**Kick-off: trackless electric transfer cart, 10 t**

Our customers are fabrication and heavy-assembly shops. They move castings, dies and machine frames between halls with no rails and no shared crane. They need a flat-topped battery cart that an operator steers from beside it, by radio or by cable pendant.

**Load and size**
- Payload is 10 t, as one piece or as two 5 t blocks of about 1.3 x 1.25 m, set down by crane. A single 5 t block flush with a corner must not tip the cart.
- Deck no higher than 600 mm. Cart no wider than 2.4 m and no longer than 4.3 m.
- Empty mass up to 4 t, so that a 5 t hall crane can lift it.

**Driving**
- Turns end for end inside a 7 m circle.
- At least 18 m/min loaded. Climbs 3% ramps loaded, and holds there with the power off.
- Drive power 4.4 kW in all, with 2.8 h at that power on one charge.
- Floors are worn: one wheel may stand 20 mm below the plane of the others, and the cart must still drive when empty. Keep 45 mm of ground clearance.

**Safety and surroundings**
- Notices people ahead in either direction of travel and stops within 0.5 m.
- Can be towed when dead.
- Charges from the 48 V chargers the halls already have. Battery safety to EN 62485-3.
- Electrical controls enclosed to IP54.

**Making**
- 60 carts a year, at a works cost of at most EUR 30,000 each.
- We are steel fabricators with a machine shop. Our laser table takes 3,000 x 1,500 mm, and no machine here can take a whole frame.

The designer's answer:

Axes: x across the cart, y along it with the control end at -y. Sizes are in mm.

**1. What the load does to the wheels**

The cart is taken as 3.2 t with its centre 65 behind the middle. I size for 10 t set centrally on either end deck plate.
- Over the driven end, the axle carries 18 kN of cart and 103 kN of load, so about 60 kN per wheel.
- Over the other end, each caster carries 54 kN.
- On a 3% ramp, 13.2 t needs 3.9 kN for the slope and about 2.6 kN for rolling, so 6.5 kN.

**2. Turning inside 7 m**

A steered axle loses. To keep the far corner within 3.5 m, the turning centre must lie within 0.77 m of the centre line. With a 2.5 m wheelbase, the steered wheels would have to stand at about 73 degrees, the inner one at more, which a track rod cannot give.

Two fixed wheels at y = -1,060, each with its own motor, turn the cart about the middle of their axle. The far deck corner is then 3.17 m away, a 6.3 m circle. Casters carry the other end and need no power or cables.

**3. Four supports on a worn floor**

- A rigid frame lets one wheel hang. With the load over the caster end that is a driven wheel, and the cart steers by those.
- A freely pivoted caster beam follows the floor but tips. A 5 t block flush in a caster-end corner gives 49 kN x 0.43 m = 21 kN m sideways. The lightly loaded driven axle can hold only about 14.5.
- So the beam pivots, but two disc spring buffers, preloaded to 30 kN and 230 from the pivot, hold it level up to 6.9 kN m. The block leaves 6.3 to 6.6 for them, depending on the cart's final mass.
- A 20 mm dip when empty asks 7.6 kN m at the beam, and the casters can give 13.2 kN x 0.62 m = 8.2. In straight travel the beam therefore rocks before a wheel hangs.

The beam travels 3 degrees each way on a 70 pin in two bronze bushes. With the casters leading, their load stands 160 off the pin's middle, so one bush takes 108 x 270.5 / 221 = 132 kN, or 27 MPa over its 70 x 70. M24 screws under the buffers take up welding error.

**4. Casters that swing under load**

One wide tyre scrubs as it swivels. Each fork instead has two 80 wide wheels that turn separately and roll round the kingpin. The kingpin runs in taper roller bearings 30217 and 30215, set by a lock nut.

**5. Driving the wheels under a low deck**

A live shaft needs bearing housings in line on a frame we cannot machine. The wheel therefore runs on two spherical roller bearings on a standing 65 axle, held by a plate on each side. At 60 kN the axle bends with 3.35 kN m at the inner bearing, which is 124 MPa in 42CrMo4. In a brake stop, 26 kN at the gear adds at most 3.0 kN m, or 112 MPa.

Hanging the wheel on the gearbox also loses, since its shaft takes 30 kN. The gearbox sits beside the wheel and drives it through 26 and 46 teeth of module 4.

| Each side | Needed | Given |
|---|---|---|
| Pull, 3% ramp | 3.3 kN | 14 N m x 70.8 x 0.85 / 0.15 m = 5.6 kN |
| Speed | 18 m/min | 1,500 / 70.8 = 21.2 rpm, 20 m/min |
| Gearbox torque | 1,140 N m at motor peak, 1,280 from the brake | 1,600 N m |
| Gearbox radial load | 1,280 / 0.052 / cos 20 = 26 kN | 30 kN |
| Holding, 3% ramp | 2.0 kN | 32 x 70.8 / 0.15 m = 15 kN |

Motors are 48 V series-wound, 2.2 kW each, with a spring-applied brake and an encoder on the tail. One T-handle behind the door releases both brakes for towing.

**6. Battery and its gas**

The mass limit leaves room for lead-acid, and the cost aim chooses it over lithium. Twenty-four 2 V cells of 250 Ah stand in an open tray between the axles. Loads cover the deck, so the gas leaves sideways through seven pipes of 44.3 bore. That is 108 cm2, against the 92 asked by EN 62485-3.

**7. A flat deck that still opens**

The deck is 10 plate on channels and ribs. The battery hatch has six 20 x 70 ribs that span between crossmembers, for the full 10 t. A smaller flush hatch opens the control cabinet from above and is rated at 5 t.

**8. Controls and cables**

Choppers, contactors and logic stand on the cabinet's floor plate, which is wired on the bench. Emergency stops, scanners, radio and pendant stops go straight to a safety relay, not through the logic controller. A key on the door selects steering by radio or by cable pendant; the pendant itself, beyond its socket, has still to be added to the model. Each end plate carries an emergency stop button, since one at the control end alone would be 3.8 m out of reach from the other. Behind the caster end's plate no cabinet keeps wet and dirt off open terminals, so both buttons are of a kind sealed all round, with a moulded-on lead. A laser scanner looks out under each end plate, 140 above the floor.

The 35 mm2 battery cables run in steel conduits, and 16 mm2 cables feed the motors. No cable crosses a swivel or the beam pivot.

**9. Making 60 a year**

- Frame, beam and forks: laser-cut plate and sawn channel, welded. There is no press tooling to pay for. The end deck plates are 1,495 long and girder webs are butt welded from two lengths, to fit the laser table.
- Bores: finished before welding. Axle plates, pivot bosses and fork cheeks are then welded in line on a mandrel, with 0.2 to 0.3 of play in their bores, and the girder web clears the axle by 4 all round.
- Wheel cores: sand-cast steel, turned. Wooden patterns suit 120 drive and 240 caster cores a year.
- Treads: polyurethane poured on the cores.
- Axles, pins, gears: turned 42CrMo4, ground at the seats, with hobbed gear teeth.
- Guards, door, tray: laser-cut and bent sheet.
- Bought: motors, gearboxes, brakes, bearings, buffers, cells, switchgear, scanners.

**10. Assembly and service**

1. Weld the frame upside down on its deck, from the middle outward, then paint.
2. Build the wheels on the bench.
3. Fit gearboxes and motors from below, lift in each wheel and push its axle in from outside.
4. Fit buffers, then the beam with its casters. Shim and pin it, then set the buffer screws.
5. Fit cabinet, wired floor plate, lid and service hatch.
6. Lower in the battery, plug it in and close its hatch.

Brake and encoder come off in place, because the two motor tails stand 120 apart. Switchgear lifts out through the service hatch.

**11. Check against the brief**

| Target | Verdict |
|---|---|
| 10 t | Axles met by calculation, with the load centred across the cart: at most 124 + 112 = 236 MPa in the drive axles and 27 kN x 0.066 m = 1.8 kN m, or 66 MPa, in the casters', against a yield of about 650 for 42CrMo4, quenched and tempered. The beam is estimated at 270 MPa, so its plates are S460: 440 / 270 = 1.6 on yield, where S355 would leave 1.3. Its welds gain no fatigue life from that, so this is to be worked out, and the sides made thicker if it falls short. Beam, hatches and treads to be tested |
| 5 t on a corner | Tipping met by calculation: with the cart's own weight the centre lies 49 x 0.43 / 80 = 0.26 m out, inside the casters even when they are swung inward, at 0.46. That the deck stays level isn't shown, even on a level floor: up to 6.6 of 6.9 kN m, on an estimated mass. Past that the buffers yield and the deck leans, until the beam's stops hold it. The buffers need more preload, to be worked out for worn floors and ramps, but below the 11 kN x 1.7 m = 18.7 kN m at which a driven wheel hangs with 10 t at the caster end; the empty cart may then lift a caster over a dip, but still drives |
| Height, width, length | Met: 540 of 600, 2,100 of 2,400, and 3,990 of 4,300 over the tow eyes |
| 4 t empty | 3.2 t estimated, to be weighed. The larger battery adds about 146 / 250 of the present cells' 374 kg, or 220 kg |
| 7 m circle | Met for space: 6.3 m. Turning under load to be tested |
| 18 m/min, 3% ramp, holding | Met by calculation: 20 m/min, 11.2 kN against 6.5. With the load at the caster end, tyre grip limits holding to 13 kN at a friction of 0.6, against 3.9 |
| 4.4 kW | Met: 2 x 2.2 kW |
| 2.8 h at that power | Missed: 250 Ah / 110 A = 2.3 h at best. Level travel draws far less. With 3 A for the controls, and a fifth of the charge held back to spare the lead-acid, it needs cells of 113 A x 2.8 h / 0.8 = 396 Ah at that rate, with a larger bay and hatch and more vent area |
| 20 mm dip | Met by calculation, 8.2 kN m against 7.6. If a caster does hang, as it can when swung sideways or once the buffers have more preload, both driven wheels stay loaded: the casters give at most 13.2 kN x 0.78 m = 10.3 kN m, and lifting a driven wheel takes 18 kN x 0.85 m = 15.3 |
| 45 mm clearance | Met empty: 50, under the gear pans and drive cheeks. The tyres may give up to 5 under load; to be tested |
| Seeing people, stopping in 0.5 m | To be tested |
| Towing | Both brakes release by hand. Straps could not hold back a loaded cart on a ramp, so each end has an eye for a rigid tow bar with a 25 pin. The eye is a 20 plate under the deck's lip, wide enough to reach both end ribs: at 6.5 kN x 0.92 m / 4 = 1.5 kN m, the edge in front of the service hatch would bend at about 240 MPa alone, and has about 100 with it. Towing to be tested |
| 48 V charging | Voltage met. Only a plug that closes the socket's pilot contact keeps the cart from driving off on its cable, so each cart must come with one to fit to the hall's charger, which the model lacks so far. The buyer is still to say whether the chargers keep to the socket's 50 A and have a charging curve for valve-regulated cells |
| EN 62485-3 | Vent area met for the present 250 Ah cells; the rest to be tested |
| IP54 | Cabinet to be tested |
| EUR 30,000 | Not costed; bought parts, material and hours are to be added up before release |

Trade-offs I accept, except where a change or an open question is named:
- A block on a caster-end corner leaves the far driven wheel almost unloaded, so it must be moved inward before travel. Whether the halls can keep to that is an open question to the buyer.
- With 10 t at the caster end, each driven wheel carries only 11 kN and may slip in a standing turn. This stays open: the force that swivels the loaded casters must be worked out against that grip, and if it is too high, such a load must stand nearer the driven end.
- The service hatch takes 5 t, not 10. A 10 t piece that stands evenly about the middle of the end deck plate puts at most half there. On the hatch alone, 0.595 m outside the driven axle, 31.4 kN x 1.125 m / 0.595 m = 59 kN, or 6 t, would already tip the cart, so the hatch must have its 5 t painted on it, a marking not yet drawn.
- The scanners do not watch the flanks, so the operator must when the cart turns. Each flank needs a soft pressure-sensitive bumper on the safety relay, below the air pipes and within the 150 of width that the brief leaves on each side, and a turning speed at which the cart stops within the bumper's give.

To the buyer: the model that follows still lacks the larger battery, the pendant, the higher buffer preload, the flank bumpers, the plug for the hall's charger and the hatch's load marking, and neither the turning speed that suits the bumpers, nor the fatigue life of the beam's welds, nor the grip in a standing turn is worked out. All of this holds up its release, the battery because of your 2.8 h, the pendant because the key offers it, and the rest because people could be hurt.

design.py (build123d, millimetres) builds the pieces and their assembly, and ends with product, the parts list, where each made piece names the folder of its shop programs. Its other words: bodies: what moves as one, the first standing still; joins: how the copies of a body hold; joints: a tree, each at 0 in the pose drawn; stops: copies that meet at the end of a range; couples: gears, screws, belts and cables; followers: pushed along until they touch; rolls: how it runs on the floor; cables: drawn only; order: each copy with the way it comes from, and how far; show: about six seconds of the product at work; along: threaded on before the wire is fixed; carries: the load of its use; yearly: how many are made in a year; spec: the ratings, loads, sizes and flows of such a product; drives: what moves each axis; tools: tool points with their payload; tolerances: datums, sizes and fits that matter, by piece. Part 1 of 5:

FILE: design.py
"""Trackless battery transfer cart for 10 t: two driven wheels, two twin-wheel casters on a sprung levelling beam.

x runs across the deck, y along it with the control end at -y, z up.
"""

import math

from build123d import *


SIDES = (-1, 1)  # left and right, or control end and caster end

# ---------------------------------------------------------------- deck and skirts
LENGTH, WIDTH, HEIGHT = 3800, 2100, 540
PLATE = 10  # deck, end plates and ribs
EDGE_BREAK, CORNER_R = 0.5, 2  # on the cut edges and corners that lie open to the hand
UNDER = HEIGHT - PLATE  # underside of the deck
INSIDE = LENGTH / 2 - PLATE  # inner face of an end plate
DECK_LIP = 30  # the deck stands out over both end plates
DECK_SEAM = 435  # the deck is butt welded from plates that fit a 3000 x 1500 table
DECK_L = LENGTH / 2 + DECK_LIP - DECK_SEAM
DECK_Y = DECK_SEAM + DECK_L / 2
BAND_H, BAND_W, BAND_WALL = 165, 75, 6
BAND_Z = UNDER - BAND_H
END_Z, END_TAPER = 172, 52
TOW_W, TOW_T, TOW_AT, TOW_R, TOW_HOLE = 940, 20, 65, 30, 27  # the hole lies clear of the deck's lip and takes a 25 pin
HATCH_X, HATCH_GAP = 400, 2  # battery hatch
HATCH_SCREW_X, HATCH_SCREW_Y = 300, 400
HOOK_D, HOOK_Y = 25, 335  # beyond the ends of the tray
HATCH_RIB_T, HATCH_RIB_H, HATCH_RIB_PITCH, HATCH_RIBS, HATCH_RIB_GAP = 20, 70, 150, 6, 5  # the ribs carry the rated load from crossmember to crossmember
SCALLOP_L, SCALLOP_H, SCALLOP_PITCH, SCALLOPS = 90, 25, 160, 4  # the cells' gas passes the ribs right under the plate
AIR_D, AIR_WALL, AIR_PIPES, AIR_PITCH, AIR_Z = 48.3, 2, 7, 90, 496  # pipes of 108 cm2 from the top of the battery bay out through the right band; EN 62485-3 asks 92
AIR_HOLE, AIR_PASS, AIR_OVER = 48.5, 52, 8
AIR_Y = [(k - (AIR_PIPES - 1) / 2) * AIR_PITCH for k in range(AIR_PIPES)]
SERVICE_W, SERVICE_L, SERVICE_R, SERVICE_SCREW, SERVICE_HOOK = 900, 470, 10, 28, 90  # flush hatch over the cabinet; screws and hook holes from its back edge
SERVICE_Y = SERVICE_L / 2 - INSIDE

# ---------------------------------------------------------------- girders
WEB = 12
GIRDER_OUT = WIDTH / 2 - BAND_W
GIRDER_IN = GIRDER_OUT - WEB
TOE_Z, BELLY_Z, RELIEF_Z = 178, 86, 180
RELIEF_Y, BELLY_FROM, BELLY_TO = 760, 850, 1270
WEB_SPLICE = 640  # the web is butt welded from two lengths
VENT_D, VENT_Y = 20, 1700  # vents of the hollow behind the band
LUG_T, LUG_OUT, LUG_TIP_Z, LUG_KNEE_Z, LUG_NECK_Z, LUG_TOP = 20, 70, 247, 305, 345, 45
LUG_HOLE, LUG_EYE = 34, (34, 322)
LUG_Y = (-870, 755)
AXLE_PLATE_W, AXLE_PLATE_H, AXLE_PLATE_T = 160, 205, 12
AXLE_FLOAT = 4  # the web's hole leaves this round the axle, so that the axle plate finds its place on a mandrel
FITTING_Y, FITTING_Z = dict(pendant=-1780, beacon=-1700, aerial=-1620), 270  # on the right girder, sheltered by the band

# ---------------------------------------------------------------- frame under the deck
BOX_X = 670  # outer face of the inner webs and drive cheeks
CROSS_H, CROSS_W, CROSS_WALL = 200, 75, 10
CROSS_Z = UNDER - CROSS_H
BAY_Y, BOX_Y, FAR_Y = 370, 700, 1400  # backs of the crossmembers, whose flanges point to the ends
BEAM_BAY_Y = 2 * BOX_Y - BAY_Y  # the levelling beam lies between this crossmember and the end plate
CROSS_Y = (-FAR_Y, -BOX_Y, BOX_Y, BEAM_BAY_Y)
RIB_H, RIB_X = 120, 460
NOTCH_L, NOTCH_H = CROSS_W - CROSS_WALL + 1, CROSS_WALL + 1  # clears a crossmember's flange
GUSSET_W, GUSSET_H, SNIPE = 150, 200, 20
BEARER, BEARER_TIP = 100, 345
CONDUIT_D, CONDUIT_WALL, CONDUIT_HOLE, CONDUIT_PASS, CONDUIT_OVER = 21.3, 2, 22, 24, 20  # 1/2 inch pipe
CONDUIT_STUB = 5  # in the battery bay, so that the cables turn down clear of the tray
SIGNAL_X, SIGNAL_TO = 850, 1810
SENSOR_CONDUIT_X, SENSOR_CONDUIT_L, SENSOR_CONDUIT_Y, SENSOR_CONDUIT_Z = 100, 690, INSIDE - CONDUIT_D / 2, 290
CLIP_W, CLIP_T, CLIP_REACH, CLIP_X = 15, 1, 25, (450, 750)
SENSOR_Z, SENSOR_W, SENSOR_H, SENSOR_HEAD_D, SENSOR_HEAD_H = 140, 60, 50, 52, 36  # its plane passes under the end plate and both toes
SENSOR_PITCH, BRACKET_W = (40, 30), 60

# ---------------------------------------------------------------- wheels
WHEEL_D, WHEEL_W, TREAD = 300, 180, 25
AXLE_Y, AXLE_Z, WHEEL_X = -1060, WHEEL_D / 2, 850
AXLE_END_D, AXLE_PROUD = 85, 23
HUB_L, DISH_D, HUB_RIB_D = 160, 210, 108
HUB_PCD, HUB_BOLTS, HUB_TAP = 146, 6, 20
DOWEL_D, DOWEL_L, DOWEL_DEPTH, DOWEL_TURN = 10, 24, 14, 30
AXLE_D, SEAT_D, ROLLER_W = 65, 120, 31  # spherical roller bearing 22213 C3
SEAL_D, SEAL_OD, SEAL_W = 80, 100, 10  # shaft seal to DIN 3760
SEAL_DEPTH = SEAL_W + 0.5
COVER_D, COVER_T, COVER_BORE, SPIGOT_L = 170, 10, 92, 10
SLIDE, SLIP = 0.08, 0.2  # play of a pilot, and of a sleeve on its axle
JIG = 0.2  # bores that are finished first and then welded in line on a mandrel are this much wider
CUP_GRIP = 0.05  # P7, round an outer ring
HUB_BORE = SEAT_D - CUP_GRIP
HUB_PILOT = HUB_BORE - SLIDE
SEAT_OUT = HUB_L / 2 - SPIGOT_L
SEAT_IN = SEAT_OUT - ROLLER_W
SPACER_D, SHOULDER_R = 78, 1
SPACER_DROP, SPACER_COLLAR = 1, 18  # each spacer's collar holds it this near the middle of the hub until the axle is in
AXLE_THREAD, NUT_D, AXLE_NUT_H, THREAD_L, RELIEF_W = 60, 80, 11, 16, 4  # M60 x 2 for a KM 12 lock nut
NUT_SLOT, TAB_T, TAB_RING, TAB_TIPS, TAB_W, TABS = 7, 1.5, 73, 86, 8, 17  # MB 12 tab washer
AXLE_KEY, KEYWAY_DEPTH, KEY_PLAY = (10, 8, 18), 5, 0.05  # DIN 6885 AB; it holds each axle in its cheek against the nut's torque
KEYWAY_W, KEYWAY_FLOOR = AXLE_KEY[0] + KEY_PLAY, AXLE_D / 2 - KEYWAY_DEPTH
KEYWAY_L, CHEEK_KEYWAY = AXLE_KEY[2] - AXLE_KEY[0] / 2 + SLIP, KEYWAY_FLOOR + AXLE_KEY[1] + 0.3

# ---------------------------------------------------------------- final drive
MODULE, GEAR_TEETH, PINION_TEETH, BACKLASH = 4, 46, 26, 0.15
GEAR_L, GEAR_FACE, GEAR_NECK_D = 85, 50, 168
PINION_L, PINION_FACE, PINION_HUB_D = 81, 55, 80
CENTRES, RISE = MODULE * (GEAR_TEETH + PINION_TEETH) / 2, 45
MOTOR_Y = AXLE_Y - CENTRES * math.cos(math.radians(RISE))
MOTOR_Z = AXLE_Z + CENTRES * math.sin(math.radians(RISE))
CHEEK_T, CHEEK_FOOT = 25, (-960, -1200)
CHEEK_IN = BOX_X - CHEEK_T
REDUCER_RATIO, REDUCER_L, REDUCER_D = 40, 205, 190
OUT_FLANGE, OUT_SPIGOT, OUT_PCD = 200, 130, 165  # sizes of the IEC 60072 flange FT165, but tapped M12
OUT_L, OUT_COLLAR_D, OUT_COLLAR, OUT_TAP = 80, 65, 9, 36  # gearbox shaft end with a DIN 332 M16 centre
SPLINES, SPLINE_CORE, OUT_D, SPLINE_W = 8, 46, 54, 9  # ISO 14 spline 8 x 46 x 54, centred on its core
SPLINE_FLOOR, SPLINE_PLAY = OUT_D / 2 + 0.3, 0.04  # H7 / f7 on the core
SPLINE_GROOVE, SPLINE_TOOTH = SPLINE_W + 0.05, SPLINE_W - 0.07  # H11 / d10 on the flanks, which leave the centring to the core
MOTOR_KEY, BRAKE_KEY = (8, 7, 50), (8, 7, 25)  # DIN 6885 A: width, height, length
KEY_TOP, HUB_KEYWAY = 3, 3.3
WASHER_D, WASHER_T = 68, 8
PAN_R, PAN_T, PAN_LEG = MODULE * (GEAR_TEETH + 2) / 2 + 2, 2, 70  # the guard: a pan round the gear, a hood round the pinion
HOOD_T, HOOD_R, HOOD_NOSE, HOOD_LEG, HOOD_FOLD = 5, 6, 71, 109, 45  # the nose stands between the reducer's bore and its screws
LID_T, LID_TO = 3, 40
GUARD_W, GUARD_SCREW_AT, GUARD_SCREW_PITCH, PAN_HOLE = 85, 90, 40, 6
MOTOR_FLANGE, MOTOR_SPIGOT, MOTOR_PCD, FLANGE_T = 250, 180, 215, 15  # IEC 60072 flange FF215
MOTOR_D, MOTOR_L, MOTOR_SHAFT, MOTOR_SHAFT_L = 176, 290, 28, 60
ARMATURE_D, TERMINAL_AT, TERMINAL_OUT = 110, 140, 160
BRAKE_D, BRAKE_L, BRAKE_PCD, BRAKE_BORE, BRAKE_HUB, BRAKE_HUB_L = 148, 55, 132, 25, 42, 25
BRAKE_DISC, BRAKE_PLATE, BRAKE_GAP, BRAKE_SLEEVE, BRAKE_LEAD = 10, 8, 0.3, 11, 24
ENCODER_D, ENCODER_L, ENCODER_PCD, TAIL_D, ENCODER_LEAD = 72, 28, 90, 20, 70
TAIL_L = 90  # the two shaft ends stand 120 apart, so encoder and brake come off in place
LEVER_AT, LEVER_L, LEVER_W, LEVER_T, LEVER_GAP, LEVER_PIN, LEVER_SWING = 40, 140, 16, 4, 4, 6, 8  # the brake's hand release

# ---------------------------------------------------------------- levelling beam and casters
CASTER_Y = (BEAM_BAY_Y + CROSS_WALL + INSIDE) / 2
CASTER_X, TRAIL = 620, 160
TWIN_W, BALL_W, TWIN_SPACER = 80, 23, 22  # each caster has two wheels that roll against each other as it swings; ball bearings 6213
TWIN_BORE, TWIN_BORE_BAND = SEAT_D - 0.02, [-0.025, 0.01]  # 120 N7, round a turning outer ring with C3 play
TWIN_HUB = 2 * BALL_W + TWIN_SPACER
TWIN_PITCH = TWIN_HUB + TWIN_SPACER
PIVOT_Z, PIVOT_D, ROCK = 285, 70, 3
BOLSTER_T, BOLSTER_IN, BOLSTER_Z, BOLSTER_RIB_X = 20, 158, 395, 150
BOLSTER_OUT = BOLSTER_IN + BOLSTER_T
KEEL_Z, KEEL_X, KNEE_X = 205, 110, 250
SENSOR_Y = (-FAR_Y - CROSS_W, CASTER_Y + BOLSTER_OUT)  # the scanners' backs; the far one sees both deck corners past the casters' sweep
BOSS_D, BOSS_COLLAR_D, BOSS_COLLAR, PIVOT_SHIM_D, PIVOT_SHIM_T = 110, 130, 10, 90, 2  # shims of 0 to 4 fill the welded gap
BEAM_T, BEAM_W, BEAM_TOP, BEAM_LID = 20, 250, 480, 12
BEAM_KEEL_Z, BEAM_KEEL_X, BEAM_KNEE_X, BEAM_KNEE_R = 185, 290, 420, 100
BEAM_INSIDE = BEAM_W - 2 * BEAM_T
PAD_FROM, PAD_T, BOX_TO, BEAM_END = 345, 20, 490, 755  # pad, top and sides close a box round the knee
TOP_ARM, TOP_ARM_R = 15, 50  # the top forks, and runs out along the sides past the swivel housing
BEAM_HUB_D, BUSH_D, BUSH_L, BUSH_RIM_D, BUSH_RIM = 130, 80, 60, 100, 10
BUSH_PRESS, PIN_PLAY, END_PLAY, HUB_SHRINK = 0.09, 0.06, 0.5, 0.1
BUSH_BORE = PIVOT_D + BUSH_PRESS + HUB_SHRINK  # closes to size as the bush is pressed into the welded hub
BEAM_HUB_L = 2 * (BOLSTER_IN - BOSS_COLLAR - PIVOT_SHIM_T - END_PLAY - BUSH_RIM)
PIN_OVER, KEEPER_T, KEEPER_W, KEEPER_H, KEEPER_BITE, KEEPER_PITCH = 22, 10, 170, 40, 10, 130
KEEPER_Z = PIVOT_D / 2 - KEEPER_BITE + KEEPER_H / 2
STOP_T, STOP_FROM = 25, 135
STOP_X = (UNDER - STOP_T - PIVOT_Z - (BEAM_TOP - PIVOT_Z) / math.cos(math.radians(ROCK))) / math.tan(math.radians(ROCK))
BUFFER_X, BUFFER_D, BUFFER_L, BUFFER_FLANGE, BUFFER_PITCH = 230, 140, 200, (170, 150, 15), (136, 116)
BUFFER_PRELOAD, BUFFER_END_LOAD, BUFFER_STROKE, PLUNGER_D, PLUNGER_FACE = 30, 42, 14, 50, 16  # kN, kN, then mm
BUFFER_Z = UNDER - STOP_T
ADJUSTER_D, ADJUSTER_L, ADJUSTER_NUT = 24, 80, (36, 21.5)  # a hardened screw under each plunger takes up 5 mm of welding error either way
STRIKER_W, STRIKER_T, STRIKER_Z = 150, 25, 235
CASTER_JOURNAL = 80  # the axle floats in one cheek and is drawn against the other, so the welded fork needs no shims
FORK_IN, FORK_T, FORK_NOSE_R = TWIN_PITCH + TWIN_SPACER // 2, 20, 65
FORK_OUT = FORK_IN + FORK_T
CROWN_Z, CROWN_T, CROWN_W, CROWN_FRONT, CROWN_BACK = 315, 25, 270, 105, 195
KING_Z = CROWN_Z + CROWN_T
KING_FLANGE, KING_FLANGE_T, KING_PCD, KING_BOLTS, KING_PILOT = 185, 20, 150, 8, 60
KING_SEAL, KING_SEAL_W, KING_LAND, KING_SHOULDER_D, KING_SHOULDER = 120, 12, 36, 100, 39
KING_THREAD, KING_NUT_D, KING_NUT_H = 70, 92, 12  # M70 x 2 for a KMK 14 lock nut
LOWER_BEARING = (85, 150, 30.5, 28, 24)  # ISO 355: bore, outside, whole width, cone, cup; 30217
UPPER_BEARING = (75, 130, 27.25, 25, 22)  # 30215
CONE_PLAY = 0.02  # g6: the cones slide on by hand and the lock nut sets them
LOWER_CUP, UPPER_CUP = KING_SHOULDER + LOWER_BEARING[2], 94
KING_TAPER, KING_NUT = LOWER_CUP + 18, UPPER_CUP + UPPER_BEARING[2]
HOUSING_AT, HOUSING_L, HOUSING_D, LOWER_RIB_D, UPPER_RIB_D = 23, 120, 175, 134, 118  # each cup's shoulder clears its cage
HOUSING_FLANGE, HOUSING_FLANGE_T, HOUSING_PCD, CAP_H = 270, 22, 230, 12
PAD_Z = KING_Z + HOUSING_AT + HOUSING_FLANGE_T

# ---------------------------------------------------------------- battery
CELL_L, CELL_W, CELL_H, POLE_H = 198, 83, 335, 20
CELL_ROWS, CELL_COLUMNS = 3, 8
POLE_X = (CELL_L - CELL_W) / 2  # so that every link is one cell's width long
LINK_W, LINK_T, LUG_D, LUG_L, LUG_H = 25, 3, 14, 26, 32
FUSE_D, FUSE_BODY, FUSE_L, FUSE_PITCH = 38, 50, 113, 85  # BS 88 fuse link with slotted tags
TRAY_T, TRAY_R, TRAY_Z, TRAY_OUT = 5, 6, 70, 395
TRAY_W, TRAY_L = CELL_COLUMNS * CELL_W + 2, CELL_ROWS * CELL_L + 2
TRAY_SEAT = UNDER - BEARER + PLATE
TRAY_BOLT_X, TRAY_BOLT_Y, TRAY_BOLT_L = 372, 220, 20
TRAY_END_Z, EAR_W, EAR_Z, EAR_R, EAR_HOLE = 420, 110, 485, 36, 40  # the eyes stand clear above cells, fuse and cover
POLE_Z = TRAY_Z + TRAY_T + CELL_H + POLE_H
POWER_X, POLE_Y = (CELL_COLUMNS - 1) * CELL_W / 2, CELL_L + POLE_X
CONDUIT_Z = POLE_Z + LUG_D / 2
POLE_HEAD, SHIELD_T, SHIELD_GAP, SHIELD_HOLE = 6.4, 3, 2, 30  # an insulating cover lies on the heads of the pole bolts
SHIELD_Z = POLE_Z + LINK_T + POLE_HEAD
# The battery's leads end in a plug that is drawn straight up, between two ribs of the hatch; its socket is on the crossmember, outside the tray's way.
TRAY_PLUG_X, TRAY_PLUG_Z, TRAY_PLUG_W, TRAY_PLUG_T, TRAY_PLUG_L, TRAY_SOCKET_L = HATCH_RIB_PITCH, 415, 54, 26, 50, 80
TRAY_PIN_D, TRAY_PIN_L, TRAY_PIN_PITCH, TRAY_SOCKET_SCREWS = 18, 24, 26, (38, 62)  # screws: below the mouth

# ---------------------------------------------------------------- control end
DOOR_W, DOOR_H, DOOR_PROUD, DOOR_X, DOOR_Z = 355, 225, 20, -37, 360
METER_AT, KEY_AT, LOCK_AT = (-100, 48), (-105, -52), (131, 20)  # from the middle of the door
METER_W, METER_H, LOCK_W, LOCK_H, LOCK_DROP = 45, 32, 24, 86, 29
STOP_AT, WELL_D, WELL_RIM = (230, 360), 72, 5
SOCKET_AT, SOCKET_W, SOCKET_H = (165, 358), 16, 50
SOCKET_PITCH, SOCKET_L, SOCKET_FLANGE, SOCKET_LAND = 66, 48, 3, 7
WELL_OD, WELL_BORE, WELL_DEPTH, WELL_FLOOR = 62, 56, 24, 3
DOOR_T, DOOR_R, DOOR_DEPTH, PIVOT_IN, PIVOT_HOLE = 1.5, 1.5, 16, 8, 5.2
FRAME_W, FRAME_H, FRAME_RIM, FRAME_T = 315, 205, 14, 15
BULB_W, BULB_H = 8, 5  # hollow door seal
HINGE_T, HINGE_R, HINGE_FOOT, HINGE_FLOAT, PIVOT_SHOULDER = 6, 5, (14, 80), 0.8, 3
STAY_R, STAY_W, STAY_T, STAY_BAR, STAY_DEPTH, STAY_GAP = 65, 24, 5, (35, 290), 20, 1.5
PANEL_THREAD, PANEL_HOLE = 22, 22.3  # IEC 60947-5-1 push-button hole
LOCK_BARREL = 19
DOOR_Y = -LENGTH / 2 - DOOR_PROUD
HINGE_X, HINGE_Y = DOOR_X - DOOR_W / 2 + PIVOT_IN, DOOR_Y + PIVOT_IN
DOOR_SWING, STAY_HEAD = 95, 8.5  # the head of a screw in the stay meets the back of the end plate
STAY_TURN = DOOR_SWING + math.degrees(math.asin((DOOR_PROUD + PLATE - PIVOT_IN + STAY_HEAD / 2) / STAY_R))

# ---------------------------------------------------------------- cabinet
# The chassis is the cabinet's floor and the choppers' heat sink; it is wired on the bench and stays in the cart.
# Its switchgear is unscrewed and lifted out from above, through the service hatch and the cabinet's lid.
CAB_W, CAB_H, CAB_D, CAB_Z, CAB_T, CAB_R = 800, 294, 304, 200, 3, 2
RING_W, RING_H, RING_T, SEAT_T, BACK_T, CAB_FOAM, CAB_GAP = 876, 340, 6, 12, 5, 6, 4
LIMITER_D = 16  # spacers that limit the gaskets' squeeze
CAB_FRONT = -INSIDE + SEAT_T + CAB_GAP + RING_T
CAB_BACK, CAB_MID = CAB_FRONT + CAB_D, CAB_Z + CAB_H / 2
CAB_BOLTS = [(s * 420, z) for s in SIDES for z in (-120, 0, 120)]  # from the middle of the cabinet
SILL_W, SILL_T, SILL_RIM = 816, 8, 24
SILL_Z, CAB_TOP = CAB_Z - SILL_T, CAB_Z + CAB_H
CAB_LID_T, CAB_LID_Z = 4, CAB_TOP + SILL_T + CAB_GAP
CHASSIS_L, CHASSIS_T, FOOT_T = CAB_D - 4, 6, 5
CHASSIS_Y, CHASSIS_TOP = CAB_FRONT + CAB_D / 2, SILL_Z - CAB_GAP
CHASSIS_BOLTS = [(s * x, e * (CAB_D - SILL_RIM) / 2) for e in SIDES for s in SIDES for x in (125, 375)]
MOTOR_GLAND_X = CHEEK_IN - REDUCER_L - TERMINAL_AT
MOTOR_TAIL = CHEEK_IN - REDUCER_L - MOTOR_L
MOTOR_CABLE, POWER_CABLE, SIGNAL_CABLE, GLAND_THREAD = 20, 12, 6, 8
LEDGE_Z = CROSS_Z + CROSS_WALL + SIGNAL_CABLE / 2  # a cable that lies on a crossmember's lower flange
# In the back wall, straight behind the door: keyed bulkhead connectors (thread, body, cable, places), the brake release and the glands.
MOTOR_SOCKET = dict(thread=40, body=48, cable=MOTOR_CABLE, at=[(s * 60, 262) for s in SIDES])
BATTERY_SOCKET = dict(thread=25, body=32, cable=POWER_CABLE, at=[(s * 60, CONDUIT_Z) for s in SIDES])
SOCKET_OUT, SOCKET_THREAD, SOCKET_IN, PLUG_OUT, BEAD = 32, 12, 24, 48, 0.4
LOW_ROW, HIGH_ROW = 312, 380
RELEASE_AT, RELEASE_L, RELEASE_STROKE, GRIP_L, GRIP_D = (-140, LOW_ROW), 110, 40, 70, 16
SIGNAL_GLANDS = dict(left_brake=(-100, LOW_ROW), right_brake=(100, LOW_ROW), left_encoder=(-55, LOW_ROW), right_encoder=(55, LOW_ROW), near_scanner=(145, LOW_ROW),
                     far_scanner=(350, LEDGE_Z), far_stop=(315, LEDGE_Z + 9), pendant=(200, HIGH_ROW), beacon=(240, HIGH_ROW), aerial=(280, HIGH_ROW))
# Switchgear: foot (x, y), body (x, y, z), terminal studs and control plug on top, and places from the middle of the chassis.
CHOPPER = dict(foot=(175, 145), body=(145, 140, 70), studs=[(-54, 55), (-18, 55), (18, 55), (54, 55)], plug=(0, 55), at=[(s * 290, -52) for s in SIDES])
REVERSER = dict(foot=(120, 62), body=(92, 60, 100), studs=[(-30, 16), (30, 16), (-30, -16), (30, -16)], plug=(0, -20), at=[(s * 315, 80) for s in SIDES])
MOTOR_FUSE = dict(foot=(96, 36), body=(68, 34, 35), studs=[(-24, 0), (24, 0)], at=[(s * 203, 45) for s in SIDES])
CONTACTOR = dict(foot=(90, 55), body=(62, 52, 90), studs=[(-18, 0), (18, 0)], plug=(0, -16), at=[(200, 96)])
BUSBAR = dict(foot=(90, 36), body=(64, 32, 35), studs=[(-20, 0), (0, 0), (20, 0)], at=[(-200, 100)])
FUSE = dict(foot=(124, 36), body=(96, 34, 35), studs=[(-31, 0), (31, 0)], at=[(136, 0)])
CONVERTER = dict(foot=(160, 56), body=(132, 54, 45), studs=[(-50, 14), (50, 14), (0, -14)], at=[(-116, -2)])
SWITCHGEAR = (CHOPPER, REVERSER, MOTOR_FUSE, CONTACTOR, BUSBAR, FUSE, CONVERTER)
STUD_H, STUD_COLLAR, PLUG_H, FOOT_EDGE, BOOT_D, BOOT_H = 12, 14, 8, 7, 18, 16
# The isolator hangs right behind the door, its handle before a steel plate and its terminals behind, under a cover.
ISOLATOR_AT, ISOLATOR_W, ISOLATOR_L, ISOLATOR_PITCH, ISOLATOR_BOSS, ISOLATOR_COVER = (0, 385), 70, 45, 56, 32, 30
ISOLATOR_STUDS, ISOLATOR_STUD_H, CHARGE_LUG = dict(battery=(0, 18), load=(0, -18), tap=(-22, -18)), 18, 10
ISOLATOR_PLATE_W, ISOLATOR_PLATE_T, ISOLATOR_BAR = 90, 5, (14, 60, 28)
RAIL_AT, RAIL_L, RAIL_W, RAIL_H, RAIL_PITCH = (68, -80), 250, 35, 7.5, 234  # EN 60715 top-hat rail
MODULE_L, MODULE_H, PLC_W, PLC_X, SAFETY_W, SAFETY_X, RADIO_W, RADIO_X = 90, 58, 108, 12, 45, 90, 70, 149
BOARD_AT, BOARD_W, BOARD_L, BOARD_T, BOARD_PITCH, STANDOFF = (-130, -79), 130, 90, 1.6, (120, 80), 10
BOARD_PLUGS = dict(supply=(-42, 34), contactor=(-4, 34), left_brake=(22, 34), right_brake=(46, 34), pilot=(-42, -34), safety=(-9, -34), release=(20, -34))
POLE_PITCH, HEADER_H = 5.08, 10.2

# ---------------------------------------------------------------- cargo
BLOCK_W, BLOCK_L, BLOCK_H, BLOCK_STEP = 1310, 1240, 910, 88
BLOCKS = ((155, -990, 0), (110, 880, 90))  # x, y, turn

BASE = (Align.CENTER, Align.CENTER, Align.MIN)
HANG = (Align.CENTER, Align.CENTER, Align.MAX)
PITCH = {3: 0.5, 4: 0.7, 5: 0.8, 6: 1, 8: 1.25, 10: 1.5, 12: 1.75, 16: 2, 20: 2.5, 24: 3}
CLEAR = {3: 3.4, 4: 4.5, 5: 5.5, 6: 6.6, 8: 9, 10: 11, 12: 13.5, 16: 17.5, 20: 22}


# ================================================================ shared sketches and patterns
def ring_of(pcd, count, start=0):
    """Points on a bolt circle."""
    turns = [math.radians(start + 360 * k / count) for k in range(count)]
    return [(pcd / 2 * math.cos(a), pcd / 2 * math.sin(a)) for a in turns]


def outline(points, plane=Plane.XY):
    """A sketch bounded by straight lines, drawn anticlockwise."""
    area = sum(a[0] * b[1] - b[0] * a[1] for a, b in zip(points, points[1:] + points[:1]))
    with BuildSketch(plane) as sketch:
        Polygon(*(points if area > 0 else points[::-1]), align=None)
    return sketch.sketch


def mirrored(points):
    """A whole outline from its right half."""
    return points + [(-x, y) for x, y in reversed(points)]


def half_section(points):
    """The sketch that is revolved for a round piece, from (diameter, z) points."""
    return outline([(d / 2, z) for d, z in points], Plane.XZ)


def circles(part, *where):
    """The circular edges about the piece's axis at the given (diameter, z)."""
    return [e for e in part.edges().filter_by(GeomType.CIRCLE) for d, z in where
            if abs(2 * e.radius - d) < 0.005 and (e.arc_center - Vector(0, 0, z)).length < 0.005]


def rims(plate):
    """The outline of a flat plate, on both of its faces."""
    faces = plate.faces().sort_by(Axis.Z)
    return faces[0].outer_wire().edges() + faces[-1].outer_wire().edges()


def drill_depth(size, depth):
    """How deep the tap drill goes under a blind thread."""
    return depth + 2 * PITCH[size]


def blind_hole(size, depth, tapped=True):
    """A tapped or reamed hole that runs down from z = 0 and ends in the drill's point."""
    core, floor = (size - PITCH[size], drill_depth(size, depth)) if tapped else (size - 0.2, depth + 0.5)
    with BuildPart() as hole:
        revolve(half_section([(0, 0), (size, 0), (size, -depth), (core, -depth), (core, -floor), (0, -floor - 0.3 * core)]), Axis.Z)
    return hole.part


def gear_outline(teeth):
    """Involute spur teeth of 20 degrees with hobbed roots; one tooth lies on +x."""
    angle, pitch_r = math.radians(20), MODULE * teeth / 2
    base_r, tip_r, corner = pitch_r * math.cos(angle), pitch_r + MODULE, 0.3 * MODULE
    half = (math.pi * MODULE / 2 - BACKLASH) / 2
    sunk = 1.25 * MODULE - corner
    aside = half + sunk * math.tan(angle) + corner / math.cos(angle)
    root = []
    for k in range(5):
        lean = (math.pi / 2 - angle) * k / 4
        x, y = pitch_r - sunk - corner * math.cos(lean), -sunk * math.tan(lean) - corner * math.sin(lean)
        root.append((math.hypot(x, y), math.atan2(y, x) + (aside + sunk * math.tan(lean)) / pitch_r))
    radii = [root[-1][0] + (tip_r - root[-1][0]) * k / 5 for k in range(1, 6)]
    roll = [math.acos(base_r / r) for r in radii]
    flank = root + [(r, half / pitch_r + math.tan(angle) - angle - math.tan(a) + a) for r, a in zip(radii, roll)]
    step = 2 * math.pi / teeth
    with BuildSketch() as sketch:
        with BuildLine():
            for k in range(teeth):
                rising = [(r * math.cos(k * step - a), r * math.sin(k * step - a)) for r, a in flank]
                falling = [(r * math.cos(k * step + a), r * math.sin(k * step + a)) for r, a in reversed(flank)]
                floor_r, floor_a = flank[0][0], (k + 1) * step - flank[0][1]
                Spline(*rising)
                RadiusArc(rising[-1], falling[0], -tip_r)
                Spline(*falling)
                RadiusArc(falling[-1], (floor_r * math.cos(floor_a), floor_r * math.sin(floor_a)), -floor_r)
        make_face()
    return sketch.sketch


def channel(height, width, wall):
    """A channel's section about its back, flanges toward +y."""
    return outline(mirrored([(height / 2, 0), (height / 2, width), (height / 2 - wall, width), (height / 2 - wall, wall)]))


def u_section(width, height, wall, radius, plane):
    """A sheet bent to a U: outer sizes, standing on the plane's x axis."""
    with BuildSketch(plane) as sketch:
        Rectangle(width, height, align=(Align.CENTER, Align.MIN))
        fillet(sketch.vertices().group_by(Axis.Y)[0], radius + wall)
        with Locations((0, wall)):
            RectangleRounded(width - 2 * wall, 2 * height, radius, align=(Align.CENTER, Align.MIN), mode=Mode.SUBTRACT)
    return sketch.sketch


# ================================================================ deck and skirts
def make_deck_end():
    """Its +y edge is the end of the cart; the opposite edge stays square where it is welded, on both sides of the battery hatch."""
    seam, wedge = -DECK_L / 2, math.hypot(EDGE_BREAK, EDGE_BREAK)
    with BuildPart() as deck:
        Box(WIDTH, DECK_L, PLATE, align=BASE)
        fillet(deck.edges().filter_by(Axis.Z).group_by(Axis.Y)[-1], CORNER_R)
        chamfer([edge for edge in rims(deck) if edge.center().Y > seam + 1], EDGE_BREAK)
        with Locations((0, seam, PLATE)):
            Box(2 * HATCH_X, wedge, wedge, rotation=(45, 0, 0), mode=Mode.SUBTRACT)
    return deck.part


def make_control_deck():
    with BuildPart() as deck:
        add(make_deck_end(), rotation=(0, 0, 180))
        with BuildSketch(), Locations((0, SERVICE_Y + DECK_Y)):
            RectangleRounded(SERVICE_W, SERVICE_L, SERVICE_R)
        extrude(amount=PLATE, mode=Mode.SUBTRACT)
        chamfer(deck.faces().sort_by(Axis.Z)[-1].inner_wires()[0].edges(), EDGE_BREAK)
    return deck.part


def make_deck_side():
    with BuildPart() as deck:
        Box(WIDTH / 2 - HATCH_X, 2 * DECK_SEAM, PLATE, align=BASE)
        chamfer(rims(deck).filter_by(Axis.Y), EDGE_BREAK)
    return deck.part


HATCH_SCREWS = [(s * HATCH_SCREW_X, e * HATCH_SCREW_Y) for e in SIDES for s in SIDES]
SINK_D = 22.4  # head of an ISO 10642 M10 screw


def make_hatch():
    with BuildPart() as hatch:
        Box(2 * (HATCH_X - HATCH_GAP), 2 * (DECK_SEAM - HATCH_GAP), PLATE, align=BASE)
        fillet(hatch.edges().filter_by(Axis.Z), CORNER_R)
        chamfer(rims(hatch), EDGE_BREAK)
        with Locations(*[(x, y, PLATE) for x, y in HATCH_SCREWS]):
            CounterSinkHole(CLEAR[10] / 2, SINK_D / 2, counter_sink_angle=90)
        with GridLocations(0, 2 * HOOK_Y, 1, 2):
            Hole(HOOK_D / 2)  # for the lifting hooks
    return hatch.part


SERVICE_SCREWS = [(s * HATCH_SCREW_X, SERVICE_L / 2 - SERVICE_SCREW) for s in SIDES]


def make_service_hatch():
    """It lies on the cabinet's seat and on the first crossmember."""
    with BuildPart() as hatch:
        with BuildSketch():
            RectangleRounded(SERVICE_W - 2 * HATCH_GAP, SERVICE_L - 2 * HATCH_GAP, SERVICE_R - HATCH_GAP)
        extrude(amount=PLATE)
        chamfer(rims(hatch), EDGE_BREAK)
        with Locations(*[(x, y, PLATE) for x, y in SERVICE_SCREWS]):
            CounterSinkHole(CLEAR[10] / 2, SINK_D / 2, counter_sink_angle=90)
        with Locations(*[(x, SERVICE_L / 2 - SERVICE_HOOK) for x, _ in SERVICE_SCREWS]):
            Hole(HOOK_D / 2)
    return hatch.part


def make_hatch_rib():
    with BuildPart() as bar:
        Box(2 * (BAY_Y - HATCH_RIB_GAP), HATCH_RIB_H, HATCH_RIB_T, align=(Align.CENTER, Align.MAX, Align.MIN))
        chamfer(bar.edges().filter_by(Axis.Z).group_by(Axis.Y)[0], SNIPE)
        with BuildSketch(), GridLocations(SCALLOP_PITCH, 0, SCALLOPS, 1):
            RectangleRounded(SCALLOP_L, 2 * SCALLOP_H, HATCH_RIB_T / 2)
        extrude(amount=HATCH_RIB_T, mode=Mode.SUBTRACT)
    return bar.part


def make_side_band():
    with BuildPart() as band:
        extrude(channel(BAND_H, BAND_W, BAND_WALL), amount=INSIDE, both=True)
    return band.part


BAND_VENTS = [(AIR_Z - BAND_Z - BAND_H / 2, 0, y) for y in AIR_Y]


def make_vent_band():
    """The right band, where the battery's air pipes end."""
    with BuildPart() as band:
        add(make_side_band())
        with Locations(*[Location(at, (90, 0, 0)) for at in BAND_VENTS]):
            Hole(AIR_HOLE / 2)
    return band.part


END_OUTLINE = mirrored([(WIDTH / 2 - END_TAPER, END_Z), (WIDTH / 2, BAND_Z), (WIDTH / 2, UNDER)])
SOCKET_SCREWS = [(SOCKET_AT[0], SOCKET_AT[1] + e * SOCKET_PITCH / 2) for e in SIDES]
SOCKET_TAP = 6.2


def make_tow_eye():
    """It lies under the deck's lip and reaches from end rib to end rib, so that a pull passes round the service hatch."""
    with BuildPart() as eye:
        with BuildSketch():
            Rectangle(TOW_W, DECK_LIP, align=(Align.CENTER, Align.MIN))
            Rectangle(2 * TOW_R, TOW_AT, align=(Align.CENTER, Align.MIN))
            with Locations((0, TOW_AT)):
                Circle(TOW_R)
        extrude(amount=TOW_T)
        chamfer([edge for edge in rims(eye) if edge.center().Y > 1], EDGE_BREAK)
        with Locations((0, TOW_AT)):
            Hole(TOW_HOLE / 2)
    return eye.part


def make_end_plate():
    with BuildPart() as plate:
        extrude(outline(END_OUTLINE), amount=PLATE)
        chamfer([edge for edge in rims(plate) if edge.center().Y < UNDER - 1], EDGE_BREAK)
        with Locations(STOP_AT):
            Hole(WELL_OD / 2 + SLIP)  # each end has a stop button
    return plate.part


def make_control_plate():
    with BuildPart() as plate:
        add(make_end_plate())
        with BuildSketch():
            with Locations((DOOR_X, DOOR_Z)):
                RectangleRounded(FRAME_W - 2 * FRAME_RIM, FRAME_H - 2 * FRAME_RIM, 5)
            with Locations(SOCKET_AT):
                Rectangle(SOCKET_W + 1, SOCKET_H + 1)
        extrude(amount=PLATE, mode=Mode.SUBTRACT)
        chamfer(plate.faces().sort_by(Axis.Z)[0].inner_wires().sort_by(SortBy.LENGTH)[-1].edges(), EDGE_BREAK)  # behind the door
        with Locations(*[Location((x, y, 0), (180, 0, 0)) for x, y in SOCKET_SCREWS]):
            add(blind_hole(4, SOCKET_TAP), mode=Mode.SUBTRACT)
    return plate.part


# ================================================================ girders
GIRDER_EDGE = [(RELIEF_Y, RELIEF_Z), (BELLY_FROM, BELLY_Z), (BELLY_TO, BELLY_Z), (INSIDE, TOE_Z), (INSIDE, UNDER)]


def web_plate(end):
    """From the splice to that end of the cart; only its lower edge lies open."""
    with BuildPart() as web:
        extrude(outline([(WEB_SPLICE, UNDER), (WEB_SPLICE, RELIEF_Z), *[(end * y, z) for y, z in GIRDER_EDGE]]), amount=WEB)
        chamfer([edge for edge in rims(web) if edge.center().Y < RELIEF_Z + 1], EDGE_BREAK)
    return web.part


def make_girder_web():
    with BuildPart() as web:
        add(web_plate(-1))
        with Locations((AXLE_Y, AXLE_Z)):
            Hole(AXLE_END_D / 2 + AXLE_FLOAT)
        with Locations((-VENT_Y, BAND_Z + BAND_H / 2)):
            Hole(VENT_D / 2)
    return web.part


FITTINGS = [(y, FITTING_Z) for y in FITTING_Y.values()]


def make_socket_web():
    """The right girder's web, which also takes the pendant socket, the beacon, the aerial and the air pipes."""
    with BuildPart() as web:
        add(make_girder_web())
        with Locations(*FITTINGS):
            Hole(PANEL_THREAD / 2)  # M22 x 1.5
        with Locations(*[(y, AIR_Z) for y in AIR_Y]):
            Hole(AIR_PASS / 2)
    return web.part


def make_girder_tail():
    with BuildPart() as web:
        add(web_plate(1))
        with Locations((VENT_Y, BAND_Z + BAND_H / 2)):
            Hole(VENT_D / 2)
    return web.part


def make_inner_web():
    with BuildPart() as web:
        Box(2 * BOX_Y, UNDER - RELIEF_Z, PLATE, align=(Align.CENTER, Align.MIN, Align.MIN))
        chamfer(rims(web).group_by(Axis.Y)[0], EDGE_BREAK)
    return web.part


def make_vent_web():
    """The right girder's inner web."""
    with BuildPart() as web:
        add(make_inner_web())
        with Locations(*[(y, AIR_Z - RELIEF_Z) for y in AIR_Y]):
            Hole(AIR_PASS / 2)
    return web.part


def make_girder_floor():
    with BuildPart() as floor:
        Box(GIRDER_IN - BOX_X, 2 * BOX_Y, PLATE, align=BASE)
        with GridLocations(0, BOX_Y + BAY_Y, 1, 2):
            Hole(VENT_D / 2)  # drains
    return floor.part


def make_girder_diaphragm():
    low = RELIEF_Z + PLATE
    with BuildPart() as plate:
        with BuildSketch() as sketch:
            Polygon((BOX_X, low), (GIRDER_IN, low), (GIRDER_IN, UNDER), (BOX_X, UNDER), align=None)
            chamfer(sketch.vertices(), SNIPE)
            with Locations((SIGNAL_X, CONDUIT_Z)):
                Circle(CONDUIT_PASS / 2, mode=Mode.SUBTRACT)
        extrude(amount=PLATE)
    return plate.part


def make_girder_end():
    with BuildPart() as plate:
        extrude(outline([(BOX_X - PLATE, RELIEF_Z), (GIRDER_IN, RELIEF_Z), (GIRDER_IN, CROSS_Z), (BOX_X - PLATE, CROSS_Z)]), amount=PLATE)
    return plate.part


def make_girder_gusset():
    x, z = GIRDER_IN, CROSS_Z
    with BuildPart() as gusset:
        extrude(outline([(x, z), (x - GUSSET_W, z), (x - GUSSET_W, z - SNIPE), (x - SNIPE, z - GUSSET_H), (x, z - GUSSET_H)]), amount=PLATE)
    return gusset.part


def make_lifting_lug():
    with BuildPart() as lug:
        with BuildSketch() as sketch:
            Polygon((0, LUG_TIP_Z), (LUG_OUT, LUG_KNEE_Z), (LUG_OUT, LUG_NECK_Z), (LUG_TOP, BAND_Z), (0, BAND_Z), align=None)
            fillet(sketch.vertices().group_by(Axis.X)[-1], 35)
            with Locations(LUG_EYE):
                Circle(LUG_HOLE / 2, mode=Mode.SUBTRACT)
        extrude(amount=LUG_T)
        chamfer([edge for edge in lug.edges().filter_by(Plane.XY) if edge.center().X > 1 and edge.center().Y < BAND_Z - 1], EDGE_BREAK)
    return lug.part


def make_axle_plate():
    with BuildPart() as plate:
        with Locations((0, BELLY_Z - AXLE_Z)):
            Box(AXLE_PLATE_W, AXLE_PLATE_H, AXLE_PLATE_T, align=(Align.CENTER, Align.MIN, Align.MIN))
        chamfer(rims(plate).group_by(Axis.Z)[-1], EDGE_BREAK)
        Hole((AXLE_END_D + JIG) / 2)
        chamfer(circles(plate, (AXLE_END_D + JIG, AXLE_PLATE_T)), 1)
    return plate.part


# ================================================================ frame under the deck
HOLE_Z = CONDUIT_Z + (CONDUIT_HOLE - CONDUIT_D) / 2  # a conduit lies in the bottom of its holes
CROSS_HOLES = [(UNDER - CROSS_H / 2 - HOLE_Z, s * x) for x in (POWER_X, SIGNAL_X) for s in SIDES]  # below the middle, along
SERVICE_TAPS = [(-CROSS_H / 2, -SERVICE_Y - y - FAR_Y, x) for x, y in SERVICE_SCREWS]
TRAY_SOCKET_TAPS = [(UNDER - CROSS_H / 2 - TRAY_PLUG_Z + below, 0, -TRAY_PLUG_X) for below in TRAY_SOCKET_SCREWS]


def make_crossmember():
    with BuildPart() as member:
        extrude(channel(CROSS_H, CROSS_W, CROSS_WALL), amount=GIRDER_IN, both=True)
        with Locations(*[Location((x, 0, z), (90, 0, 0)) for x, z in CROSS_HOLES]):
            Hole(CONDUIT_HOLE / 2)
        with Locations(*[Location(at, (0, 90, 0)) for at in SERVICE_TAPS]):
            Cylinder(10 / 2, CROSS_WALL, align=BASE, mode=Mode.SUBTRACT)  # M10
    return member.part


def make_battery_crossmember():
    with BuildPart() as member:
        extrude(channel(CROSS_H, CROSS_W, CROSS_WALL), amount=BOX_X - PLATE, both=True)
        with Locations(*[Location((x, 0, z), (90, 0, 0)) for x, z in CROSS_HOLES[:2]]):
            Hole(CONDUIT_HOLE / 2)
        with Locations(*[Location((-CROSS_H / 2, HATCH_SCREW_Y - BAY_Y, s * HATCH_SCREW_X), (0, 90, 0)) for s in SIDES]):
            Cylinder(10 / 2, CROSS_WALL, align=BASE, mode=Mode.SUBTRACT)  # M10
        with Locations(*[Location(at, (90, 0, 0)) for at in TRAY_SOCKET_TAPS]):
            Hole(6 / 2)  # M6
    return member.part


def rib(length):
    """A deck rib whose first end is notched under a crossmember's flange."""
    with BuildPart() as plate:
        extrude(outline([(0, -RIB_H), (length, -RIB_H), (length, 0), (NOTCH_L, 0), (NOTCH_L, -NOTCH_H), (0, -NOTCH_H)]), amount=PLATE)
    return plate.part


def make_bay_rib():
    return rib(BOX_Y - BAY_Y - CROSS_WALL)


def make_axle_rib():
    return rib(FAR_Y - BOX_Y - CROSS_WALL)


def make_end_rib():
    return rib(INSIDE - FAR_Y - CROSS_WALL)


def notched_end(start, way):
    """The end of a deep plate that reaches in between the flanges of a crossmember, from the top down."""
    clear = start + way * NOTCH_L
    return [(clear, UNDER), (clear, UNDER - NOTCH_H), (start, UNDER - NOTCH_H), (start, CROSS_Z + NOTCH_H), (clear, CROSS_Z + NOTCH_H), (clear, CROSS_Z - SNIPE)]


REDUCER_BOLTS = [(MOTOR_Y + y, MOTOR_Z + z) for y, z in ring_of(OUT_PCD, 4)]


def make_drive_cheek():
    with BuildPart() as cheek:
        with BuildSketch():
            add(outline([*notched_end(-BOX_Y - CROSS_WALL, -1), *[(y, BELLY_Z) for y in CHEEK_FOOT], (-FAR_Y, CROSS_Z), (-FAR_Y, UNDER)]))
            with Locations((AXLE_Y, AXLE_Z)):
                Circle(PAN_R + PAN_T)  # closes the back of the gear pan
        extrude(amount=CHEEK_T)
        with Locations((AXLE_Y, AXLE_Z)):
            Hole(AXLE_D / 2)
        with Locations((MOTOR_Y, MOTOR_Z)):
            Hole(OUT_SPIGOT / 2)
        chamfer(cheek.edges().filter_by(GeomType.CIRCLE).filter_by(lambda edge: edge.radius < PAN_R), 1)
        with Locations((AXLE_Y, AXLE_Z)):
            Box(CHEEK_KEYWAY, KEYWAY_W, CHEEK_T, align=(Align.MIN, Align.CENTER, Align.MIN), mode=Mode.SUBTRACT)
        with Locations(*REDUCER_BOLTS):
            Hole(CLEAR[12] / 2)
    return cheek.part


KEEPER_BOLTS = [(s * KEEPER_PITCH / 2, PIVOT_Z + KEEPER_Z) for s in SIDES]


def make_bolster():
    with BuildPart() as bolster:
        with BuildSketch() as sketch:
            add(outline(mirrored([(KEEL_X, KEEL_Z), (KNEE_X, BOLSTER_Z), (GIRDER_IN, BOLSTER_Z), (GIRDER_IN, UNDER)])))
            fillet([v for v in sketch.vertices() if abs(v.X) < GIRDER_IN - 1], 100)
        extrude(amount=BOLSTER_T)
        with Locations((0, PIVOT_Z)):
            Hole(BOSS_D / 2 + SLIP)
        with Locations(*[(s * SIGNAL_X, CONDUIT_Z + (CONDUIT_PASS - CONDUIT_D) / 2) for s in SIDES]):
            Hole(CONDUIT_PASS / 2)
        with Locations(*KEEPER_BOLTS):
            Hole(12 / 2)  # M12
    return bolster.part


def make_bolster_rib():
    length = INSIDE - CASTER_Y - BOLSTER_OUT
    with BuildPart() as plate:
        extrude(outline([*notched_end(0, 1), (length, PIVOT_Z), (length, UNDER)]), amount=PLATE)
    return plate.part

def make_pivot_boss():
    """z = 0 on the bolster's inner face."""
    bore = PIVOT_D - PIN_PLAY + JIG
    with BuildPart() as boss:
        revolve(half_section([(bore, -BOLSTER_T), (BOSS_D, -BOLSTER_T), (BOSS_D, 0), (BOSS_COLLAR_D, 0), (BOSS_COLLAR_D, BOSS_COLLAR), (bore, BOSS_COLLAR)]), Axis.Z)
        chamfer(circles(boss, (bore, -BOLSTER_T), (BOSS_D, -BOLSTER_T), (bore, BOSS_COLLAR)), 1)
    return boss.part


BUFFER_SCREWS = [(s * BUFFER_PITCH[0] / 2, e * BUFFER_PITCH[1] / 2) for s in SIDES for e in SIDES]


def make_beam_stop():
    """Its outer edge ends the beam's travel, and a buffer hangs under its origin."""
    with BuildPart() as stop:
        with Locations((STOP_FROM - BUFFER_X, 0)):
            Box(STOP_X - STOP_FROM, 2 * BOLSTER_IN, STOP_T, align=(Align.MIN, Align.CENTER, Align.MIN))
        with Locations(*BUFFER_SCREWS):
            Hole(10 / 2)  # M10
    return stop.part


BEARER_BOLT = BEARER_TIP + BEARER - TRAY_BOLT_X  # from the heel


def make_battery_bearer():
    with BuildPart() as bearer:
        extrude(outline([(0, 0), (BEARER, 0), (BEARER, PLATE), (PLATE, PLATE), (PLATE, BEARER), (0, BEARER)]), amount=BAY_Y, both=True)
        with Locations(*[Location((BEARER_BOLT, 0, e * TRAY_BOLT_Y), (90, 0, 0)) for e in SIDES]):
            Hole(10 / 2)  # M10
    return bearer.part


BEARER_VENTS = [(0, AIR_Z - UNDER + BEARER, y) for y in AIR_Y]


def make_vent_bearer():
    """The right bearer, where the battery's air pipes begin."""
    with BuildPart() as bearer:
        add(make_battery_bearer())
        with Locations(*[Location(at, (0, 90, 0)) for at in BEARER_VENTS]):
            Hole(AIR_HOLE / 2)
    return bearer.part


POWER_CONDUIT_L, SIGNAL_CONDUIT_L = FAR_Y - BAY_Y + CONDUIT_OVER + CONDUIT_STUB, FAR_Y + CONDUIT_OVER + SIGNAL_TO
AIR_FROM = BEARER_TIP + BEARER - PLATE - AIR_OVER
AIR_L = WIDTH / 2 - AIR_FROM


def tube(outside, bore, length, edge=0):
    with BuildPart() as piece:
        Cylinder(outside / 2, length, align=BASE)
        Hole(bore / 2)
        if edge:
            chamfer(piece.edges().filter_by(GeomType.CIRCLE), edge)
    return piece.part


def make_power_conduit():
    return tube(CONDUIT_D, CONDUIT_D - 2 * CONDUIT_WALL, POWER_CONDUIT_L)


def make_signal_conduit():
    return tube(CONDUIT_D, CONDUIT_D - 2 * CONDUIT_WALL, SIGNAL_CONDUIT_L)


def make_sensor_conduit():
    return tube(CONDUIT_D, CONDUIT_D - 2 * CONDUIT_WALL, SENSOR_CONDUIT_L)


def make_air_pipe():
    return tube(AIR_D, AIR_D - 2 * AIR_WALL, AIR_L)


SENSOR_SCREWS = [(s * SENSOR_PITCH[0] / 2, (SENSOR_HEAD_H + SENSOR_H + e * SENSOR_PITCH[1]) / 2) for s in SIDES for e in SIDES]


def sensor_plate(top):
    """It hangs from that height; y = 0 in the scanner's plane."""
    with BuildPart() as bracket:
        with Locations((0, top - SENSOR_Z)):
            Box(BRACKET_W, top - SENSOR_Z - SENSOR_HEAD_H / 2, PLATE, align=(Align.CENTER, Align.MAX, Align.MIN))
        with Locations(*SENSOR_SCREWS):
            Hole(CLEAR[5] / 2)
    return bracket.part


def make_sensor_bracket():
    return sensor_plate(CROSS_Z)


def make_sensor_hanger():
    return sensor_plate(KEEL_Z)


# ================================================================ wheels and axles; z is the axle, +z outboard
RIM_D = WHEEL_D - 2 * TREAD
HUB_HOLES, DOWELS = ring_of(HUB_PCD, HUB_BOLTS), ring_of(HUB_PCD, 2, DOWEL_TURN)


def make_wheel_core():
    half = [(RIM_D, WHEEL_W / 2), (DISH_D + 10, WHEEL_W / 2), (DISH_D, HUB_L / 2), (HUB_BORE, HUB_L / 2), (HUB_BORE, SEAT_IN), (HUB_RIB_D, SEAT_IN)]
    with BuildPart() as core:
        revolve(half_section(half + [(d, -z) for d, z in reversed(half)]), Axis.Z)
        chamfer(circles(core, *[(HUB_BORE, e * HUB_L / 2) for e in SIDES]), 1)
        with Locations(*[Location((x, y, e * HUB_L / 2), (90 - 90 * e, 0, 0)) for e in SIDES for x, y in HUB_HOLES]):
            add(blind_hole(10, HUB_TAP), mode=Mode.SUBTRACT)
        with Locations(*[Location((x, y, -HUB_L / 2), (180, 0, 0)) for x, y in DOWELS]):
            add(blind_hole(DOWEL_D, DOWEL_DEPTH, tapped=False), mode=Mode.SUBTRACT)
    return core.part


def make_caster_core():
    """Its bore runs on past each bearing, and there carries the collar of the next spacer."""
    half = [(RIM_D, TWIN_W / 2), (TWIN_BORE, TWIN_W / 2), (TWIN_BORE, TWIN_SPACER / 2), (HUB_RIB_D, TWIN_SPACER / 2)]
    with BuildPart() as core:
        revolve(half_section(half + [(d, -z) for d, z in reversed(half)]), Axis.Z)
        chamfer(circles(core, *[(TWIN_BORE, e * TWIN_W / 2) for e in SIDES]), 1)
    return core.part


def tyre(width):
    crown = width / 2 - 3
    with BuildPart() as tread:
        revolve(half_section([(RIM_D, -width / 2), (WHEEL_D, -crown), (WHEEL_D, crown), (RIM_D, width / 2)]), Axis.Z)
        fillet(circles(tread, (WHEEL_D, -crown), (WHEEL_D, crown)), 5)
    return tread.part


def make_tread():
    return tyre(WHEEL_W)


def make_caster_tread():
    return tyre(TWIN_W)


def make_hub_cover():
    pilot, seal_floor = HUB_PILOT, COVER_T - SEAL_DEPTH
    with BuildPart() as cover:
        revolve(half_section([(COVER_BORE, -SPIGOT_L), (pilot, -SPIGOT_L), (pilot, 0), (COVER_D, 0), (COVER_D, COVER_T),
                              (SEAL_OD, COVER_T), (SEAL_OD, seal_floor), (COVER_BORE, seal_floor)]), Axis.Z)
        chamfer(circles(cover, (pilot, -SPIGOT_L), (COVER_D, COVER_T), (SEAL_OD, COVER_T)), 1)
        with Locations(*HUB_HOLES):
            Hole(CLEAR[10] / 2)
    return cover.part


def dowel_way():
    """Reamer and dowel pass right through the gear to the wheel core; the relief's cone leads them into the seat."""
    relief = CLEAR[DOWEL_D]
    with BuildPart() as hole:
        revolve(half_section([(0, 0), (DOWEL_D, 0), (DOWEL_D, DOWEL_DEPTH - 0.3 * (relief - DOWEL_D)), (relief, DOWEL_DEPTH), (relief, GEAR_L), (0, GEAR_L)]), Axis.Z)
    return hole.part


def make_wheel_gear():
    pilot, seal_floor = HUB_PILOT, GEAR_L - SEAL_DEPTH
    with BuildPart() as gear:
        revolve(half_section([(0, -SPIGOT_L), (pilot, -SPIGOT_L), (pilot, 0), (GEAR_NECK_D, 0), (GEAR_NECK_D, GEAR_L), (0, GEAR_L)]), Axis.Z)
        extrude(Pos(0, 0, GEAR_L - GEAR_FACE) * gear_outline(GEAR_TEETH), amount=GEAR_FACE)
        fillet(circles(gear, (GEAR_NECK_D, GEAR_L - GEAR_FACE)), SHOULDER_R)
        Hole(COVER_BORE / 2)
        with Locations((0, 0, seal_floor)):
            Cylinder(SEAL_OD / 2, SEAL_DEPTH, align=BASE, mode=Mode.SUBTRACT)
        chamfer(circles(gear, (pilot, -SPIGOT_L), (SEAL_OD, GEAR_L)), 1)
        with Locations(*HUB_HOLES):
            Hole(CLEAR[10] / 2)
        with Locations(*[(x, -y) for x, y in DOWELS]):
            add(dowel_way(), mode=Mode.SUBTRACT)
    return gear.part


def make_pinion():
    teeth_at = PINION_L - PINION_FACE
    with BuildPart() as pinion:
        Cylinder(PINION_HUB_D / 2, teeth_at, align=BASE)
        extrude(Pos(0, 0, teeth_at) * gear_outline(PINION_TEETH), amount=PINION_FACE)
        fillet(circles(pinion, (PINION_HUB_D, teeth_at)), SHOULDER_R)
        Hole(SPLINE_CORE / 2)
        chamfer(circles(pinion, (SPLINE_CORE, 0), (SPLINE_CORE, PINION_L), (PINION_HUB_D, 0)), 1)
        with PolarLocations(0, SPLINES):
            Box(SPLINE_FLOOR, SPLINE_GROOVE, PINION_L, align=(Align.MIN, Align.CENTER, Align.MIN), mode=Mode.SUBTRACT)  # ISO 14
    return pinion.part


def make_pinion_washer():
    return tube(WASHER_D, CLEAR[16], WASHER_T)


def hood_corners(inset):
    """The two folds on one side of the hood, that far inside its outer face: across, and from the pinion toward the axle."""
    nose, side = HOOD_NOSE - inset, PAN_R - inset
    x = nose * math.tan(math.radians(HOOD_FOLD / 2))
    return [(x, -nose), (side, (side - x) * math.tan(math.radians(HOOD_FOLD)) - nose)]


def hood_face(inset, end, plane):
    with BuildSketch(plane) as sketch:
        add(outline(mirrored([*hood_corners(inset), (PAN_R - inset, end)])))
        fillet([v for v in sketch.vertices() if v.Y < end - 1], HOOD_R + HOOD_T - inset)
    return sketch.sketch


GUARD_SCREWS = [(s, e * GUARD_SCREW_PITCH / 2) for s in SIDES for e in SIDES]  # leg, place across the width
